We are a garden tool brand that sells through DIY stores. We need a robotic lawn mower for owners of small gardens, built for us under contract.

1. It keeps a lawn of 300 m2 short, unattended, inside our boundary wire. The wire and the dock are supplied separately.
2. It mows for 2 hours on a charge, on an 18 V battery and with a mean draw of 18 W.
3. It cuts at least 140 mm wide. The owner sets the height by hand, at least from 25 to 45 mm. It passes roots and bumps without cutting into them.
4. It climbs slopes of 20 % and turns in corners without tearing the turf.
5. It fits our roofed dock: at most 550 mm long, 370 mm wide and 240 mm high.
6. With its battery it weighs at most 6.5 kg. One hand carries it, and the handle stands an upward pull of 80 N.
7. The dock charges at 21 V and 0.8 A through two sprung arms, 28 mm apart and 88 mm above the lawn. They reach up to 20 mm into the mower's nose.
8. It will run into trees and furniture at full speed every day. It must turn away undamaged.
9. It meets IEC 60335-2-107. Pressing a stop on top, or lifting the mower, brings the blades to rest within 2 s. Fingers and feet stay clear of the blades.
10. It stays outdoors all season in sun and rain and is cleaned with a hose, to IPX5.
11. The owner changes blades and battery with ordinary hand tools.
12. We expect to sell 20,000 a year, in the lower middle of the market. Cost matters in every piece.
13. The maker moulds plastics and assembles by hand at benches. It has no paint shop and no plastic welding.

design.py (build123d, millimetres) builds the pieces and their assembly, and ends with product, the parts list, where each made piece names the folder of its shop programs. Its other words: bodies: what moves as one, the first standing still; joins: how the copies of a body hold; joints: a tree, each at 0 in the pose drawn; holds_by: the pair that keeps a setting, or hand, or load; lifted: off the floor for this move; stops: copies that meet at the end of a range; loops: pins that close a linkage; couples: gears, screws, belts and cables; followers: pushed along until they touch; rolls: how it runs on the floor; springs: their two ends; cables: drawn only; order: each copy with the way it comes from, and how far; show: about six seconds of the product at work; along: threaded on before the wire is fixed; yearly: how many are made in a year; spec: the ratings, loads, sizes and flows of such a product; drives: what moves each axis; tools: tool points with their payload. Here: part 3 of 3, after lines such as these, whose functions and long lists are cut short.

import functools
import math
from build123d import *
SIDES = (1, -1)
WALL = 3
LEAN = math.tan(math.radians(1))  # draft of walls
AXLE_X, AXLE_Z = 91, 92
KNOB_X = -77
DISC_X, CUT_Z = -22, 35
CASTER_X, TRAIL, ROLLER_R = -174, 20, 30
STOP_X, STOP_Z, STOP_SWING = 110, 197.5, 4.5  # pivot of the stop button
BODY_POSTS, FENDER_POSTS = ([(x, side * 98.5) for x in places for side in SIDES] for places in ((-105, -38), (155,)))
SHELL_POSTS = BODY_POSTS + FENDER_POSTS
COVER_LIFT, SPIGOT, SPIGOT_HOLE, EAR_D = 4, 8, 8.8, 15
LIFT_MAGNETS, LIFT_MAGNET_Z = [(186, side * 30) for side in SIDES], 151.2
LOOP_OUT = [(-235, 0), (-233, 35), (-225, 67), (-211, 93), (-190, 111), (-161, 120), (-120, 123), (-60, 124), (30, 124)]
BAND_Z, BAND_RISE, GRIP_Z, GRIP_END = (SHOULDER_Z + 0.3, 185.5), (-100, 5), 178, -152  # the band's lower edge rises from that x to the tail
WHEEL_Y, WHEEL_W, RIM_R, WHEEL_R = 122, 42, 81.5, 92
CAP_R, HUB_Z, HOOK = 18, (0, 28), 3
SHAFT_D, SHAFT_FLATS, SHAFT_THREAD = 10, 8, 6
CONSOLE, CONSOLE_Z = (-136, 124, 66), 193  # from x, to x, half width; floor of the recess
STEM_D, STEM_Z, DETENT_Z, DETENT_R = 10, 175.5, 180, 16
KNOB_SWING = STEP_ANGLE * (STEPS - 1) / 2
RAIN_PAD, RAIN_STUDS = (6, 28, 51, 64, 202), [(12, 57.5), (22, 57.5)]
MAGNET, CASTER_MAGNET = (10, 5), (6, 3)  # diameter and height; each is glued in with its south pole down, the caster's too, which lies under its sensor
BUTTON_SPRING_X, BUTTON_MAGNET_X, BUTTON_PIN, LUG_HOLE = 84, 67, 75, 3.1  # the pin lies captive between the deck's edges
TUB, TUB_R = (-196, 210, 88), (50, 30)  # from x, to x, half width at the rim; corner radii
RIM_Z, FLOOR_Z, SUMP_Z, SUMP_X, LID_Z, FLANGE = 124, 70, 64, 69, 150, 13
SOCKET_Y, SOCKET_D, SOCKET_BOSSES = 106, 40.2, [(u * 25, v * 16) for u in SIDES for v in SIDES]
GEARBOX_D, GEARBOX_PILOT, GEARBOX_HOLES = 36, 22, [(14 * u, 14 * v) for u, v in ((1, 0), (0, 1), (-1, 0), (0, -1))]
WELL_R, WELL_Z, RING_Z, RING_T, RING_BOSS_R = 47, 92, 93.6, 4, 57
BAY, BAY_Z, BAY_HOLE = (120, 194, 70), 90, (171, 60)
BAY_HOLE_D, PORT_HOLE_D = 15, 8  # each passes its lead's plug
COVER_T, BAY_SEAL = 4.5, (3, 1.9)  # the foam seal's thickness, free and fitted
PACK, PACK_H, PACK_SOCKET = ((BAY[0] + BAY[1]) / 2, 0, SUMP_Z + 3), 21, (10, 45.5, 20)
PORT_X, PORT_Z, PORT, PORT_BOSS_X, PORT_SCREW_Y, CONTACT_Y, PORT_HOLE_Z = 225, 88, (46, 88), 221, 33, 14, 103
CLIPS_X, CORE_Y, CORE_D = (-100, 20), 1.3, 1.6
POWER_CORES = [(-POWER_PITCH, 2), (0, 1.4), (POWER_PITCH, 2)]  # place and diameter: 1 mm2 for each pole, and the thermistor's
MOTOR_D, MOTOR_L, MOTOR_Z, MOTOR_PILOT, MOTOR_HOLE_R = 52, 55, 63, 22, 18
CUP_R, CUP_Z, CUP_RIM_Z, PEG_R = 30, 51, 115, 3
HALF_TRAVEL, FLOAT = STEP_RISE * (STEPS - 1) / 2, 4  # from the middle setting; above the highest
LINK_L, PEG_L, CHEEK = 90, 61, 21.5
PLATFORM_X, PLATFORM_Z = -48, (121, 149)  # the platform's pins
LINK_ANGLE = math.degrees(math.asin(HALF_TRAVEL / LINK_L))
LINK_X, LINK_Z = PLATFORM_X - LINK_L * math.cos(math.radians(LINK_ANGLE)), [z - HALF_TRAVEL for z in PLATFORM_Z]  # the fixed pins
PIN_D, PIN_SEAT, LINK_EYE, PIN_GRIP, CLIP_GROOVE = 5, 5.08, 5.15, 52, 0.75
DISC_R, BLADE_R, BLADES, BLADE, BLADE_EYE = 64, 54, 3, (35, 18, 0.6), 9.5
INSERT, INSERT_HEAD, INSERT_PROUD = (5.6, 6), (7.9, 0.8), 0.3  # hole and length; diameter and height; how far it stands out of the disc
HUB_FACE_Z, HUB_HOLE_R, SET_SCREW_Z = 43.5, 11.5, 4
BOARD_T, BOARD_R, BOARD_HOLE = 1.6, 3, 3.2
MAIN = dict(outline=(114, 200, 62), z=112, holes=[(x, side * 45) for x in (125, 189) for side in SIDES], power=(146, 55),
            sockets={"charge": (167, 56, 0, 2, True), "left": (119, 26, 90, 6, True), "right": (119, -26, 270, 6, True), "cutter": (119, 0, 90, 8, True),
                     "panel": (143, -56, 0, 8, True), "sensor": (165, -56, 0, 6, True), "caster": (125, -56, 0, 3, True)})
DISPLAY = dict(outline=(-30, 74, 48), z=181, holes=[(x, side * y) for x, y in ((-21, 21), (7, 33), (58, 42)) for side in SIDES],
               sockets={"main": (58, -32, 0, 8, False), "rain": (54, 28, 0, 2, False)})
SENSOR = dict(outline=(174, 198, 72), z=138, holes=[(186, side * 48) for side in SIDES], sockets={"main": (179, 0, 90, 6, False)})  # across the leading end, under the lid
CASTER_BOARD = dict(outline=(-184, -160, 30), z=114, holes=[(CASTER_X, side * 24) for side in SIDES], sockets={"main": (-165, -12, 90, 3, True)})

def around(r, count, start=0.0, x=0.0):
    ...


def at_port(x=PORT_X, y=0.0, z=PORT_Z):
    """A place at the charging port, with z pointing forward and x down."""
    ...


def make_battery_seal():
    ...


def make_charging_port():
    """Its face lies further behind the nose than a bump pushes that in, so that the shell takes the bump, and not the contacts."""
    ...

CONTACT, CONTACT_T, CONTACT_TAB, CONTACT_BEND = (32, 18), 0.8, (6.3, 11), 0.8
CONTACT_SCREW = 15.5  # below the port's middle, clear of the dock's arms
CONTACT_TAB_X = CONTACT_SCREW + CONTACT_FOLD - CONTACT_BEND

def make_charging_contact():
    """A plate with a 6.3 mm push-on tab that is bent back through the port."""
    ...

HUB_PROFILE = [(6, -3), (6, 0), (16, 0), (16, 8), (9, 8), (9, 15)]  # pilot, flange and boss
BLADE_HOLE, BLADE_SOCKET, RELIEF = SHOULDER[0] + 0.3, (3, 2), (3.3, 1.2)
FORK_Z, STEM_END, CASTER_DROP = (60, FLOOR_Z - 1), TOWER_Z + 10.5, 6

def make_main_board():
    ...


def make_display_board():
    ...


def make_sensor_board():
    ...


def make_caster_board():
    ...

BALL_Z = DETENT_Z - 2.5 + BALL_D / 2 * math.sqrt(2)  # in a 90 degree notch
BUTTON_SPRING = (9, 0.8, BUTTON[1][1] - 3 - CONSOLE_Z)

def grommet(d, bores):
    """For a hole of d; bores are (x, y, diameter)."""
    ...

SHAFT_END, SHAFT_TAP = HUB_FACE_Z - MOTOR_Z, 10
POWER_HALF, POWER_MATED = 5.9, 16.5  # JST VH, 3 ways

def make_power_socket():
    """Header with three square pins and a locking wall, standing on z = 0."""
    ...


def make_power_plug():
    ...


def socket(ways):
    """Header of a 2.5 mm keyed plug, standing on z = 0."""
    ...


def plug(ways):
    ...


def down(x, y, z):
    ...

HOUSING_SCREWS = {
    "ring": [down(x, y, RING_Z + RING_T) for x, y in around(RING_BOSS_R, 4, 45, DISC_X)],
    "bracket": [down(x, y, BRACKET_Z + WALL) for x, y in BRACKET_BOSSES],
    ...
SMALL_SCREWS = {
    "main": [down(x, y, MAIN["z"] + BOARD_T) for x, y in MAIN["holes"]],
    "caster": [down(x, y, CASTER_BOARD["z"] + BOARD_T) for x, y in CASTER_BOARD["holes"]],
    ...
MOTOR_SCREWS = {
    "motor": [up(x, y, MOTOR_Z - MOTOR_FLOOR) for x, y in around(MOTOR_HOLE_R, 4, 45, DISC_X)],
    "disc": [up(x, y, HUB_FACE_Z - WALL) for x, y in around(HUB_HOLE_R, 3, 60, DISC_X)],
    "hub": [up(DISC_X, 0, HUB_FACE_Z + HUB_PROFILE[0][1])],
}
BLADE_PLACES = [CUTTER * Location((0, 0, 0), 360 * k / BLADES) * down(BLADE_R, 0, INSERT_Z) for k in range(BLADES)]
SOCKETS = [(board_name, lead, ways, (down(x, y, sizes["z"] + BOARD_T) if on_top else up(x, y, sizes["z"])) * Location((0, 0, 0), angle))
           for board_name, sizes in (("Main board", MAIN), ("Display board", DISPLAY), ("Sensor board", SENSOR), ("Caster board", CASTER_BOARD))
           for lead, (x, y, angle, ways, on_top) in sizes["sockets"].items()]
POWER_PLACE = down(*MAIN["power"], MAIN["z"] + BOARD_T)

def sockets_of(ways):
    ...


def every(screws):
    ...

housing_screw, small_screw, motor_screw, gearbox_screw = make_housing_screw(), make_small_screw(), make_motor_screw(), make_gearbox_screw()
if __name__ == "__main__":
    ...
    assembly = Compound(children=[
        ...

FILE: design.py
        down(0, 0, SUMP_Z - (BAY_SEAL[0] + BAY_SEAL[1]) / 2) * make_battery_seal(),  # Battery seal-1
        at_port() * make_charging_port(),  # Charging port-1
        *[at_port(PORT_X, side * CONTACT_Y, PORT_Z - CONTACT_SCREW) * make_charging_contact() for side in SIDES],  # Charging contact
        down(*BAY_HOLE, BAY_Z) * grommet(BAY_HOLE_D, [(x, 0, d) for x, d in POWER_CORES]),  # Grommet-1
        at_port(TUB[1] - WALL - (RIM_Z - PORT_HOLE_Z) * LEAN, 0, PORT_HOLE_Z) * grommet(PORT_HOLE_D, [(0, side * CORE_Y, CORE_D) for side in SIDES]),  # Port grommet-1
        down(0, 0, MAIN["z"]) * make_main_board(),  # Main board-1
        down(0, 0, DISPLAY["z"]) * make_display_board(),  # Display board-1
        down(0, 0, SENSOR["z"]) * make_sensor_board(),  # Sensor board-1
        down(0, 0, CASTER_BOARD["z"]) * make_caster_board(),  # Caster board-1
        POWER_PLACE * make_power_socket(),  # Power socket-1
        POWER_PLACE * make_power_plug(),  # Power plug-1
        *[place * socket(2) for place in sockets_of(2)],  # Socket 2
        *[place * socket(3) for place in sockets_of(3)],  # Socket 3
        *[place * socket(6) for place in sockets_of(6)],  # Socket 6
        *[place * socket(8) for place in sockets_of(8)],  # Socket 8
        *[place * plug(2) for place in sockets_of(2)],  # Plug 2
        *[place * plug(3) for place in sockets_of(3)],  # Plug 3
        *[place * plug(6) for place in sockets_of(6)],  # Plug 6
        *[place * plug(8) for place in sockets_of(8)],  # Plug 8
        *[place * housing_screw for place in every(HOUSING_SCREWS)],  # Housing screw
        *[place * small_screw for place in every(SMALL_SCREWS)],  # Small screw
        *[place * motor_screw for place in every(MOTOR_SCREWS)],  # Motor screw
    ])


def copies(name, count, first=1):
    return [f"{name}-{k}" for k in range(first, first + count)]


def screws(group):
    """The names of the screws of one fastening."""
    for name, groups in (("Housing screw", HOUSING_SCREWS), ("Small screw", SMALL_SCREWS), ("Motor screw", MOTOR_SCREWS)):
        first = 1
        for key_name, places in groups.items():
            if key_name == group:
                return copies(name, len(places), first)
            first += len(places)


def connector(kind, k):
    ways = SOCKETS[k][2]
    return f"{kind} {ways}-{sum(n == ways for _, _, n, _ in SOCKETS[:k + 1])}"


def connectors(kind, on):
    return [connector(kind, k) for k, (board_name, *_) in enumerate(SOCKETS) if board_name == on]


def mouth(on, lead):
    """Where a lead leaves its plug."""
    return next(list((place * down(0, 0, 9.8)).position) for board_name, name, _, place in SOCKETS if (board_name, name) == (on, lead))


def put(names, way, travel):
    return {"put": [names] if isinstance(names, str) else names, "from": way, "travel": travel}


def made(name, material, finish, **more):
    return {name: {"folder": name.lower().replace(" ", "_"), "material": material, "finish": finish, **more}}


def tapped(points, d, pitch, z0, z1):
    return [{"male": False, "d": d, "pitch": pitch, "from": [x, y, z0], "to": [x, y, z1]} for x, y in points]


def cable(d, finish, *points):
    """Points are (place, direction) on the frame, or (body, place, direction)."""
    return {"d": d, "finish": finish, "through": [["frame", *map(list, p)] if len(p) == 2 else [p[0], list(p[1]), list(p[2])] for p in points]}


def loom(cores, *points):
    """Cores (diameter, colour, offset) that run side by side through the same points."""
    return [cable(d, f"{colour} rubber", *((*body, [a + b for a, b in zip(place, by)], way) for *body, place, way in points)) for d, colour, by in cores]


X, Y, Z, BACK, RIGHT, DOWN = [1, 0, 0], [0, 1, 0], [0, 0, 1], [-1, 0, 0], [0, -1, 0], [0, 0, -1]
BLACK, WHITE, GREY = "#1e1e21 plastic", "#ecebe8 plastic", "#3a3b3f plastic"
GEARMOTOR = "36 mm DC gear motor 18 V 12 W, 139:1 in three stages, 35 rpm, 2 Nm, with Hall encoder"
CUTTER_MOTOR = "52 mm brushless motor 18 V 35 W, 3000 rpm, 0.11 Nm, with Hall sensors and two sealed 608 bearings"
LIFT = [-LINK_ANGLE, math.degrees(math.asin((2 * HALF_TRAVEL + FLOAT) / LINK_L)) - LINK_ANGLE]
POWER_PLUG = {"bought": "JST VH keyed plug, 3 ways, 10 A", "finish": "white plastic", "material": "PA6", "grams": 1.5}
PAIRED = [(1.2, "red", (0.7, 0.7, -0.9)), (1.2, "black", (-0.7, -0.7, -0.9)), (2, "white", (0, 0, 0.9))]  # supply, return and the signals' cable
WHEEL_SIDES = [(1, "left", Y), (2, "right", RIGHT)]


def drive_unit(k, name, out):
    return [{"group": f"{name} drive", "steps": [
        {"put": [f"Gearmotor case-{k}", f"Gearmotor shaft-{k}"]}, put(f"Gearbox gasket-{k}", out, 60), put(f"Motor flange-{k}", out, 70),
        put(copies("Gearbox screw", 4, 4 * k - 3), out, 25),
        put([f"Bearing inner ring-{k}", f"Bearing outer ring-{k}"], out, 60), put(f"Shaft seal-{k}", out, 55), put(f"Socket O-ring-{k}", [-v for v in out], 105)]},
        put(f"@{name} drive", out, 110), put(screws(f"{name} flange"), out, 25)]


def pinned(k):
    return [{"put": [f"Pin-{k}"], "path": [[0, PIN_GRIP + 3.5, 0], [0, 0, 50]]}, put(f"Pin clip-{k}", Z, 40)]


product = {
    "name": "Robotic lawn mower",
    "yearly": 20000,
    "pieces": {
        **made("Body shell", "ASA", BLACK), **made("Fender shell", "ASA", BLACK), **made("Trim", "ASA", WHITE), **made("Handle underside", "ASA", GREY), **made("Deck", "ASA", BLACK),
        **made("Tub", "PP-GF30", BLACK), **made("Lid", "ASA", BLACK), **made("Rim seal", "silicone", "light grey rubber"),
        **made("Wheel", "PP-GF30", "#222226 plastic"), **made("Hub cap", "PP", BLACK), **made("Motor flange", "PA6-GF30", GREY), **made("Gearbox gasket", "rubber NBR", "black rubber"),
        **made("Knob", "ASA", WHITE), **made("Detent wheel", "acetal (POM)", WHITE), **made("Height cam", "acetal (POM)", WHITE),
        **made("Detent spring", "stainless steel 304", "stainless steel"), **made("Button spring", "stainless steel 304", "stainless steel"),
        **made("Stop button", "PC", "#b0161c plastic"), **made("Overlay", "PET", "#2c2c31 plastic"), **made("Lens", "PC", "#111114 plastic"),
        **made("Keymat", "silicone", "#55565c rubber"), **made("Rain stud", "brass C260", "nickel"),
        **made("Motor carrier", "PP-GF30", GREY), **made("Cutter gasket", "rubber NBR", "black rubber"), **made("Bellows", "rubber EPDM", "black rubber"), **made("Clamp ring", "PP-GF30", GREY),
        **made("Link bracket", "PA6-GF30", GREY), **made("Link", "PA6-GF30", GREY), **made("Pin", "stainless steel 304", "stainless steel"),
        **made("Blade guard", "PP", BLACK), **made("Disc", "PA6-GF30", BLACK), **made("Blade", "stainless steel 420", "stainless steel"),
        **made("Disc hub", "aluminium 6061-T6", "aluminium", threads=[
            *tapped(around(HUB_HOLE_R, 3, 60), 4, 0.7, 0, HUB_PROFILE[3][1]), {"male": False, "d": 4, "pitch": 0.7, "from": [16, 0, SET_SCREW_Z], "to": [3.5, 0, SET_SCREW_Z]}]),
        **made("Blade screw", "stainless steel 304", "stainless steel", threads=[{"male": True, "d": 4, "pitch": 0.7, "from": [0, 0, -RELIEF[1]], "to": [0, 0, -6]}]),
        **made("Caster fork", "PA6-GF30", BLACK), **made("Caster roller", "PP", BLACK), **made("Caster stem", "stainless steel 304", "stainless steel"),
        **made("Tower cap", "TPE", "black rubber"), **made("Battery cover", "PP-GF30", BLACK), **made("Battery seal", "foam", "black rubber"), **made("Battery pad", "foam", "black rubber"),
        **made("Charging port", "ASA", BLACK), **made("Charging contact", "brass C260", "nickel"),
        **made("Main board", "FR4", "green plastic"), **made("Display board", "FR4", "green plastic"), **made("Sensor board", "FR4", "green plastic"), **made("Caster board", "FR4", "green plastic"),
        "Gearmotor case": {"bought": GEARMOTOR, "finish": "zinc steel", "material": "steel", "grams": 410, "threads": tapped(GEARBOX_HOLES, 3, 0.5, 0, -8)},
        "Gearmotor shaft": {"bought": GEARMOTOR, "finish": "stainless steel", "material": "stainless steel", "grams": 40, "threads": [
            {"male": True, "d": SHAFT_THREAD, "pitch": 1, "from": [0, 0, WHEEL_Y - SOCKET_Y + HUB_Z[1] - 0.1], "to": [0, 0, WHEEL_Y - SOCKET_Y + HUB_Z[1] + 12]}]},
        "Cutter stator": {"bought": CUTTER_MOTOR, "finish": "aluminium", "material": "steel", "grams": 360, "threads": tapped(around(MOTOR_HOLE_R, 4, 45), 4, 0.7, 0, 9)},
        "Cutter rotor": {"bought": CUTTER_MOTOR, "finish": "steel", "material": "steel", "grams": 140, "threads": tapped([(0, 0)], 4, 0.7, SHAFT_END, SHAFT_END + SHAFT_TAP)},
        "Battery": {"bought": "lithium-ion battery pack 5S1P 18650, 18 V (20 V peak) 2.5 Ah, with protection board and thermistor", "finish": "#4a6fd0 plastic", "material": "plastic", "grams": 330},
        "Bearing inner ring": {"bought": "BEARING 6800"}, "Bearing outer ring": {"bought": "BEARING 6800"},
        "Shaft seal": {"bought": "radial shaft seal 10 x 19 x 5 NBR", "finish": "black rubber", "material": "rubber NBR", "grams": 2},
        "Socket O-ring": {"bought": "ORING 40x2"}, "Knob O-ring": {"bought": "ORING 10x2"},
        "Caster bush": {"bought": "flanged plain bush 8 x 10 x 8, polymer", "finish": "#d9d2b0 plastic", "material": "acetal (POM)", "grams": 0.5},
        "Grommet": {"bought": "slit sealing grommet 15 x 3 for three cores", "finish": "black rubber", "material": "rubber EPDM", "grams": 1.5},
        "Port grommet": {"bought": "slit sealing grommet 8 x 3 for two 1.6 mm cores", "finish": "black rubber", "material": "rubber EPDM", "grams": 0.5},
        "Battery plug": POWER_PLUG, "Power plug": POWER_PLUG, "Power socket": {"bought": "JST VH header, 3 ways, 10 A", "finish": "white plastic", "material": "PA6", "grams": 1},
        "Cover screw": {"bought": "thread-forming screw 3.9 x 13 with a 12 mm washer head", "finish": "zinc steel", "material": "steel", "grams": 2.4,
                        "threads": [{"male": True, "d": 3.9, "pitch": -1.4, "from": [0, 0, 0], "to": [0, 0, -13]}]},
        "Insert": {"bought": "headed heat-set insert M4 x 6.8, knurl 6.3 for a 5.6 hole", "finish": "brass", "material": "brass", "grams": 0.9, "threads": tapped([(0, 0)], 4, 0.7, 0, INSERT[1] + INSERT_HEAD[1])},
        "Vent": {"bought": "self-adhesive acoustic membrane vent 14 mm on a PET carrier, IP67", "finish": "grey plastic", "material": "PET", "grams": 0.1},
        "Wheel washer": {"bought": "large plain washer 6.4 x 18 x 1.6 to ISO 7093", "finish": "zinc steel", "material": "steel", "grams": 2.8},
        "Wheel nut": {"bought": f"ISO7040 M{SHAFT_THREAD}"}, "Gearbox screw": {"bought": "ISO4762 M3x10"},
        "Housing screw": {"bought": "TAPPING 3.9x16"}, "Small screw": {"bought": "TAPPING 2.9x9.5"}, "Motor screw": {"bought": "ISO7045 M4x10"},
        "Set screw": {"bought": "ISO4026 M4x10"}, "Pin clip": {"bought": "DIN6799 4", "finish": "stainless steel"}, "Stem clip": {"bought": "DIN6799 7"},
        "Button magnet": {"bought": "MAGNET %dx%d" % MAGNET}, "Lift magnet": {"bought": "MAGNET %dx%d" % MAGNET}, "Caster magnet": {"bought": "MAGNET %dx%d" % CASTER_MAGNET}, "Detent ball": {"bought": "BALL 5"},
        "Button pin": {"bought": f"ISO2338 3x{BUTTON_PIN}"},  # longer than the stock pins: ground stainless rod, bought cut to length
        **{f"Socket {ways}": {"bought": f"JST XH header, {ways} ways, 3 A", "finish": "white plastic", "material": "PA6", "grams": 0.15 * ways} for ways in (2, 3, 6, 8)},
        **{f"Plug {ways}": {"bought": f"JST XH keyed plug, {ways} ways, 3 A", "finish": "white plastic", "material": "PA6", "grams": 0.15 * ways} for ways in (2, 3, 6, 8)},
    },
    "bodies": {
        "frame": ["Tub-1"],
        "cover": ["Body shell-1", "Fender shell-1", "Trim-1", "Handle underside-1", "Deck-1", *copies("Lift magnet", len(LIFT_MAGNETS)), *copies("Cover screw", len(SHELL_POSTS)),
                  *screws("deck"), *screws("rails"), *screws("hood"), *screws("handle")],
        **{f"{name} wheel": [f"{piece}-{k}" for piece in ("Wheel", "Hub cap", "Wheel washer", "Wheel nut", "Gearmotor shaft", "Bearing inner ring")] for k, name, _ in WHEEL_SIDES},
        "knob": ["Knob-1", "Detent wheel-1", "Height cam-1", *screws("knob")],
        "detent": ["Detent ball-1"],
        "lower link": ["Link-1"],
        "upper link": ["Link-2"],
        "platform": ["Motor carrier-1", "Cutter gasket-1", "Cutter stator-1", "Blade guard-1", "Pin-3", "Pin-4", "Pin clip-3", "Pin clip-4", *screws("motor"), *screws("guard")],
        "disc": ["Cutter rotor-1", "Disc hub-1", "Set screw-1", "Disc-1", *copies("Insert", BLADES), *copies("Blade screw", BLADES), *screws("disc"), *screws("hub")],
        **{f"blade {k}": [f"Blade-{k}"] for k in range(1, BLADES + 1)},
        "caster": ["Caster fork-1", "Caster stem-1", "Stem clip-1", "Caster magnet-1", "Pin-5", "Pin clip-5"],
        "roller": ["Caster roller-1"],
        "stop button": ["Stop button-1", "Button magnet-1"],
    },
    "joins": [
        *[[f"Hub cap-{k}", f"Wheel-{k}", "snap"] for k in (1, 2)],
        *[[f"{piece}-{k}", f"Motor flange-{k}", "press"] for piece in ("Bearing outer ring", "Shaft seal") for k in (1, 2)],
        *[[f"Bearing inner ring-{k}", f"Gearmotor shaft-{k}", "glue"] for k in (1, 2)],  # a slip fit with retaining compound, so that nothing is pressed through the gearbox
        *[[name, "Disc-1", "press"] for name in copies("Insert", BLADES)],  # knurled inserts, melted in with a hot tip
        *[[name, "Lid-1", "glue"] for name in copies("Rain stud", 2)],
        *[[name, "Tub-1", "press"] for name in ("Caster bush-1", "Caster bush-2", "Tower cap-1", "Port grommet-1")],  # cap and grommet are rubber, pushed home by hand
        ["Overlay-1", "Lid-1", "glue"], ["Lens-1", "Lid-1", "glue"], ["Overlay-1", "Lens-1", "glue"],
        ["Button magnet-1", "Stop button-1", "glue"], ["Vent-1", "Lid-1", "glue"], ["Caster magnet-1", "Caster stem-1", "glue"],
        *[[name, "Fender shell-1", "glue"] for name in copies("Lift magnet", len(LIFT_MAGNETS))],
        # The next three lines are a medium thread locker, which a key undoes
        *[[name, insert, "glue"] for name, insert in zip(copies("Blade screw", BLADES), copies("Insert", BLADES))],
        *[[name, "Disc hub-1", "glue"] for name in ("Set screw-1", *screws("disc"))], *[[name, "Cutter stator-1", "glue"] for name in screws("motor")], [*screws("hub"), "Cutter rotor-1", "glue"],
        *[[name, f"Gearmotor case-{k}", "glue"] for k in (1, 2) for name in copies("Gearbox screw", 4, 4 * k - 3)],
        ["Caster stem-1", "Caster fork-1", "press"], ["Battery pad-1", "Battery-1", "glue"],
        *[[connector("Socket", k), f"{on}-1", "solder"] for k, (on, *_) in enumerate(SOCKETS)], ["Power socket-1", "Main board-1", "solder"],
        *[[connector("Plug", k), connector("Socket", k), "press"] for k in range(len(SOCKETS))], ["Power plug-1", "Power socket-1", "press"], ["Battery plug-1", "Battery-1", "press"],  # friction locks that part by hand
    ],

    "joints": [
        *[{"name": f"{name} wheel", "type": "hinge", "on": "frame", "moves": f"{name} wheel", "at": [AXLE_X, out[1] * (WHEEL_Y + WHEEL_W / 2), AXLE_Z], "axis": Y} for _, name, out in WHEEL_SIDES],
        {"name": "height", "type": "hinge", "on": "frame", "moves": "knob", "at": [KNOB_X, 0, CONSOLE_Z], "axis": DOWN, "range": [-KNOB_SWING, KNOB_SWING], "holds_by": ["Detent ball-1", "Detent wheel-1"]},
        {"name": "detent", "type": "slide", "on": "frame", "moves": "detent", "at": [KNOB_X + DETENT_R, 0, BALL_Z], "axis": Z, "range": [0, 1.6]},
        {"name": "lift", "type": "hinge", "on": "frame", "moves": "lower link", "at": [LINK_X, 0, LINK_Z[0]], "axis": RIGHT, "range": LIFT},
        {"name": "upper link", "type": "hinge", "on": "frame", "moves": "upper link", "at": [LINK_X, 0, LINK_Z[1]], "axis": Y},
        {"name": "level", "type": "hinge", "on": "lower link", "moves": "platform", "at": [PLATFORM_X, 0, PLATFORM_Z[0]], "axis": Y},
        {"name": "disc", "type": "hinge", "on": "platform", "moves": "disc", "at": [DISC_X, 0, MOTOR_Z], "axis": Z},
        *[{"name": f"blade {k + 1}", "type": "hinge", "on": "disc", "moves": f"blade {k + 1}", "at": list(place.position), "axis": Z} for k, place in enumerate(BLADE_PLACES)],
        {"name": "caster", "type": "turn-slide", "on": "frame", "moves": "caster", "at": [CASTER_X, 0, FLOOR_Z], "axis": Z, "range": {"slide": [-CASTER_DROP, 0]}, "lifted": True},
        {"name": "roller", "type": "hinge", "on": "caster", "moves": "roller", "at": [CASTER_X - TRAIL, 0, ROLLER_R], "axis": Y},
        {"name": "stop", "type": "hinge", "on": "frame", "moves": "stop button", "at": [STOP_X, 0, STOP_Z], "axis": RIGHT, "range": [0, STOP_SWING]},
        {"name": "cover", "type": "slide", "on": "frame", "moves": "cover", "at": [*BODY_POSTS[2], RIM_Z], "axis": Z, "range": [0, COVER_LIFT], "holds_by": "hand"},
    ],
    "loops": [{"between": ["upper link", "platform"], "at": [PLATFORM_X, 0, PLATFORM_Z[1]], "axis": Y}],
    # A helical cam that only pushes up: the platform lies on it by its weight, and rides up from any setting over a bump
    "couples": [{"follows": "lift", "drive": "height", "ratio": LINK_ANGLE / KNOB_SWING, "between": ["Link-1", "Height cam-1"]}],
    "followers": [{"joint": "detent", "between": ["Detent ball-1", "Detent wheel-1"], "toward": -1}],
    "stops": [*[{"joint": "height", "at": side * KNOB_SWING, "between": ["Knob-1", "Lid-1"]} for side in SIDES],
              *[{"joint": "stop", "at": at, "between": ["Stop button-1", "Lid-1"]} for at in (0, STOP_SWING)], {"joint": "lift", "at": LIFT[1], "between": ["Blade guard-1", "Tub-1"]},
              {"joint": "caster.slide", "at": 0, "between": ["Caster fork-1", "Caster bush-1"]}, {"joint": "caster.slide", "at": -CASTER_DROP, "between": ["Stem clip-1", "Caster bush-2"]},
              {"joint": "cover", "at": 0, "between": ["Body shell-1", "Lid-1"]}, {"joint": "cover", "at": COVER_LIFT, "between": ["Cover screw-1", "Tub-1"]}],
    "springs": [{"copy": "Detent spring-1", "from": ["frame", [KNOB_X + DETENT_R, 0, CONSOLE_Z - 2]], "to": ["detent", [KNOB_X + DETENT_R, 0, BALL_Z + 1.8]]},
                {"copy": "Button spring-1", "from": ["frame", [BUTTON_SPRING_X, 0, CONSOLE_Z]], "to": ["stop button", [BUTTON_SPRING_X, 0, CONSOLE_Z + BUTTON_SPRING[2]]]},
                {"copy": "Bellows-1", "from": ["frame", [DISC_X, 0, WELL_Z + 2]], "to": ["platform", [DISC_X, 0, CUP_Z]]}],  # a soft boot, clamped at both ends
    "rolls": {"along": X, "wheels": [["left wheel", "Wheel-1"], ["right wheel", "Wheel-2"], ["roller", "Caster roller-1"]]},
    "drives": [*[{"joint": f"{name} wheel", "by": [f"Gearmotor case-{k}", f"Gearmotor shaft-{k}"], "rated": 2, "peak": 4.5, "speed": 210} for k, name, _ in WHEEL_SIDES],
               {"joint": "disc", "by": ["Cutter stator-1", "Cutter rotor-1"], "rated": 0.11, "peak": 0.15, "speed": 18000}],
    "tools": [{"on": "Disc-1", "at": [DISC_X, 0, CUT_Z], "payload_kg": 0}],
    # Rails: VBAT, 18 V (21 V full) from the battery, 10 A fuse; VM, the drivers' supply, 7 A at most, through the stop circuit's 8 mOhm switch; charge input 21 V, 0.8 A from the dock;
    # 5 V, 0.5 A by step-down converter and 3.3 V, 0.15 A by regulator, both behind a switch that the power key closes and the processor holds. Off, only leakage flows; a PIN locks the start.
    # Battery: 3-way lead with a 10 A plug at each end, 1 mm2 for each pole. Charging contacts: 2-way lead "charge". Each plug passes its hole, and a slit grommet follows it.
    # Wheel motors: one DRV8870 each, 0.7 A rated, limited to 2 A; their open-collector encoders run on 5 V and go to the processor; 6-way leads "left" and "right".
    # Obstacles: the processor reads each wheel's current, 0.13 A on level grass, 0.35 A uphill and 0.6 A before the wheels slip, with the tilt chip's jolt. It slows down over 0.4 s.
    # Cutter motor: three half bridges, 2.2 A rated, limited to 3 A, with its Hall sensors; 8-way lead "cutter".
    # Keys, display, rain studs and the stop button's Hall sensor: display board, 3.3 V, 8-way lead "panel".
    # Boundary coils, 130 ahead of the blades, and the cover's two lift sensors: sensor board, 3.3 V, 6-way lead "sensor". The caster's lift sensor: caster board, 3.3 V, 3-way lead "caster".
    # Stop circuit: each of these three boards holds its line low only while its magnets are in place. A press, a lift, a lost magnet or a broken core clears a latch,
    # which opens VM and shorts all three motors, so the disc stands within 2 s. Only a new pulse from the processor sets it again.
    "cables": [
        *[core for side, name in ((1, "left"), (-1, "right")) for core in loom(
            [(1.5, "red", (0, 2.4, 0)), (1.5, "black", (0, 0.8, 0)), (2.4, "grey", (0, -1.3, 0))],
            ((AXLE_X, side * 12, AXLE_Z + 14), Z), ((AXLE_X + 4, side * 15, 126), (0.5, side * 0.3, 1)), ((107, side * 21, 135), (1, side * 0.4, 0)), (mouth("Main board", name), DOWN))],
        *loom([(1.6, "yellow", (0, 3.2, 0)), (1.6, "green", (0, 1.4, 0)), (1.6, "blue", (0, -0.4, 0)), (2.6, "grey", (0, -2.8, 0))],
              ("platform", (DISC_X + 16, 0, MOTOR_Z + MOTOR_L - 2), Z), ("platform", (DISC_X + 34, 6, 142), (1, 0.6, 0)),
              ((42, 30, 132), X), ((72, 14, 128), (1, -0.7, 0)), ((104, 0, 138), X), (mouth("Main board", "cutter"), DOWN)),
        *loom([(d, colour, (x, 0, 0)) for (x, d), colour in zip(POWER_CORES, ("red", "yellow", "black"))],
              ((PACK[0] + PACK_SOCKET[0], PACK_SOCKET[1], PACK[2] + PACK_SOCKET[2] - POWER_MATED), DOWN), ((169, 52.5, SUMP_Z), Y), ((*BAY_HOLE, 72), Z), ((*BAY_HOLE, BAY_Z - 3), Z), ((*BAY_HOLE, BAY_Z + 5), Z),
              ((166, 68, 106), (-0.6, 0.7, 1)), ((153, 73, 126), (-0.4, 0, 1)), ((147, 64, 140), RIGHT), ((*MAIN["power"], MAIN["z"] + BOARD_T + POWER_MATED), DOWN)),
        *[cable(CORE_D, colour, ((PORT_X - CONTACT_TAB[1] + 6, side * (CONTACT_Y - CONTACT_TAB[0] / 2), PORT_Z - CONTACT_TAB_X + 0.4), (0, -side, 0)),
                ((TUB[1] + 2, side * CORE_Y, PORT_HOLE_Z), BACK), ((TUB[1] - 7, side * CORE_Y, PORT_HOLE_Z), BACK),
                ((196 - side, 14, 104), Y), ((196 - side, 52, 104), Y), ((180, 75 - side, 112), (-0.8, 0, 1)), ((168 + side, 73, 127), (-0.2, -0.3, 1)), ((167 + side, 63, 133), RIGHT), ((mouth("Main board", "charge")[0] + 1.25 * side, *mouth("Main board", "charge")[1:]), DOWN))
          for side, colour in ((1, "red rubber"), (-1, "black rubber"))],
        *loom(PAIRED, (mouth("Display board", "main"), DOWN), ((64, -14, 160), Y), ((74, 34, 166), (1, 0.6, 0)), ((98, 20, 168), RIGHT), ((102, -24, 156), (0.3, -1, -0.6)), ((126, -52, 137), X), (mouth("Main board", "panel"), DOWN)),
        *loom(PAIRED, (mouth("Sensor board", "main"), DOWN), ((171, 0, 121), BACK), ((150, 6, 134), BACK), ((134, -10, 138), RIGHT), ((150, -34, 138), (1, -1, 0)), ((163, -48, 135), (0.3, -1, -0.3)),
              (mouth("Main board", "sensor"), DOWN)),
        *loom(PAIRED, (mouth("Caster board", "main"), Z), ((-160, -26, 137), (0.3, -1, 0)), ((-150, -52, 132), (0.7, -1, -0.3)), ((-112, -76, 117), X), *[((x + 12, 9 - TUB[2], RIM_Z - 8), X) for x in CLIPS_X], ((91, -77, 117), X),
              ((114, -74, 124), (1, 0.3, 0.8)), ((124, -64, 133), (0.3, 1, 0)), (mouth("Main board", "caster"), DOWN)),
        *[cable(1.2, "grey rubber", ((x, y, RAIN_PAD[4] - 12), DOWN), ((x + 10, y - 2, 172), (1, -0.3, -0.6)), ((46 + 2 * k, 38, 164), (1, -1, 0)), ((mouth("Display board", "rain")[0] + 2.5 * k - 1.25, *mouth("Display board", "rain")[1:]), Z))
          for k, (x, y) in enumerate(RAIN_STUDS)],
    ],
    "order": [
        {"put": ["Tub-1"]},
        put("Caster bush-1", DOWN, 15), put("Caster bush-2", Z, 40),
        *[step for side in WHEEL_SIDES for step in drive_unit(*side)],
        put("Bellows-1", Z, 80), put("Clamp ring-1", Z, 40), put(screws("ring"), Z, 45), put("Height cam-1", Z, 40),
        put("Link bracket-1", Z, 45), put(screws("bracket"), Z, 80),
        {"group": "cutter", "steps": [{"put": ["Motor carrier-1"]}, put("Cutter gasket-1", Z, 100), put(["Cutter stator-1", "Cutter rotor-1"], Z, 120), put(screws("motor"), DOWN, 25)]},
        put("@cutter", Z, 135),
        put("Link-1", Z, 60), *pinned(1), *pinned(3), put("Link-2", Z, 30), *pinned(2), *pinned(4),
        {"group": "caster", "steps": [{"put": ["Caster fork-1"]}, put("Caster stem-1", DOWN, 85), put("Caster roller-1", DOWN, 45), put("Pin-5", Y, 60), put("Pin clip-5", Z, 12), put("Caster magnet-1", Z, 10)]},
        put("@caster", DOWN, 50), put("Stem clip-1", X, 14), put("Tower cap-1", Z, 40),
        put("Grommet-1", Z, 40), put("Port grommet-1", X, 15),  # each round its lead, once the plug has passed
        {"group": "port", "steps": [{"put": ["Charging port-1"]}, put(copies("Charging contact", 2), X, 15), put(screws("contacts"), X, 15)]},
        put("@port", X, 25), put(screws("port"), X, 35),
        {"group": "main", "steps": [{"put": ["Main board-1"]}, put([*connectors("Socket", "Main board"), "Power socket-1"], Z, 10)]},
        put("@main", Z, 20), put(screws("main"), Z, 25), put([*connectors("Plug", "Main board"), "Power plug-1"], Z, 15),
        {"group": "caster board", "steps": [{"put": ["Caster board-1"]}, put(connectors("Socket", "Caster board"), Z, 10)]},
        put("@caster board", Z, 20), put(screws("caster"), Z, 25), put(connectors("Plug", "Caster board"), Z, 15),
        {"group": "lid", "steps": [
            {"put": ["Lid-1"]}, put("Vent-1", Z, 10), put(copies("Rain stud", 2), Z, 20), put("Lens-1", Z, 10), put("Overlay-1", Z, 10), put("Keymat-1", DOWN, 75),
            {"group": "display", "steps": [{"put": ["Display board-1"]}, put(connectors("Socket", "Display board"), DOWN, 10)]},
            put("@display", DOWN, 65), put(screws("display"), DOWN, 70), put(connectors("Plug", "Display board"), DOWN, 60),
            {"group": "sensor", "steps": [{"put": ["Sensor board-1"]}, put(connectors("Socket", "Sensor board"), DOWN, 10)]},
            put("@sensor", DOWN, 25), put(screws("sensor"), DOWN, 25), put(connectors("Plug", "Sensor board"), DOWN, 20),
            put("Knob O-ring-1", Z, 10), put("Knob-1", Z, 25), put("Detent spring-1", DOWN, 70), put("Detent ball-1", DOWN, 65), put("Detent wheel-1", DOWN, 60), put(screws("knob"), DOWN, 70),
            put("Button spring-1", Z, 10), {"group": "button", "steps": [{"put": ["Stop button-1"]}, put("Button magnet-1", DOWN, 12)]}, put("@button", Z, 25), put("Button pin-1", Y, 105),
            put("Rim seal-1", DOWN, 10)]},
        put("@lid", Z, 60), put(screws("lid"), Z, 25),
        {"group": "cover", "steps": [
            {"put": ["Trim-1"]}, put("Handle underside-1", DOWN, 15), put(screws("handle"), DOWN, 20),
            put("Fender shell-1", DOWN, 70), put(screws("hood"), DOWN, 160), put(copies("Lift magnet", len(LIFT_MAGNETS)), DOWN, 100),
            put("Body shell-1", DOWN, 60), put(screws("rails"), DOWN, 150), put("Deck-1", Z, 50), put(screws("deck"), DOWN, 160)]},
        put("@cover", Z, 185), put(copies("Cover screw", len(SHELL_POSTS)), DOWN, 100),
        *[step for k, _, out in WHEEL_SIDES for step in (put(f"Wheel-{k}", out, 50), put(f"Wheel washer-{k}", out, 20), put(f"Wheel nut-{k}", out, 20), put(f"Hub cap-{k}", out, 25))],
        put("Disc hub-1", DOWN, 25), put(screws("hub"), DOWN, 20), {"put": ["Set screw-1"], "path": [[15, 0, 0], [0, 0, -50]]}, put("Blade guard-1", DOWN, 25), put(screws("guard"), DOWN, 30),
        {"group": "disc", "steps": [{"put": ["Disc-1"]}, put(copies("Insert", BLADES), Z, 10), put(copies("Blade", BLADES), DOWN, 10), put(copies("Blade screw", BLADES), DOWN, 12)]},
        put("@disc", DOWN, 15), put(screws("disc"), DOWN, 20),
        {"group": "pack", "steps": [{"put": ["Battery-1"]}, put("Battery pad-1", Z, 10)]}, put("@pack", DOWN, 40), put("Battery plug-1", DOWN, 25),
        {"group": "battery cover", "steps": [{"put": ["Battery cover-1"]}, put("Battery seal-1", Z, 10)]}, put("@battery cover", DOWN, 20), put(screws("battery"), DOWN, 30),
    ],
    "show": [
        {"move": {"height": KNOB_SWING}, "seconds": 1}, {"move": {"height": -90}, "seconds": 1.2},
        {"move": {"roll": 450, "disc": -2880}, "seconds": 2.5, "steady": True}, {"move": {"caster.turn": 180, "roll": 330, "disc": -4320}, "seconds": 1.2, "steady": True},
        {"move": {"stop": STOP_SWING}, "seconds": 0.4}, {"move": {"stop": 0}, "seconds": 0.3},
    ],
    "spec": {"size": [490, 332, 212], "grams": 5500, "volts": 18, "watts": 18, "ip": 5, "run_hours": 2,  # IPX5: water jets, with no rating for dust
             "loads": [{"on": "Trim-1", "newtons": 80, "way": Z, "at": [LOOP_OUT[0][0] + 12, 0, BAND_Z[1]]}]},
}
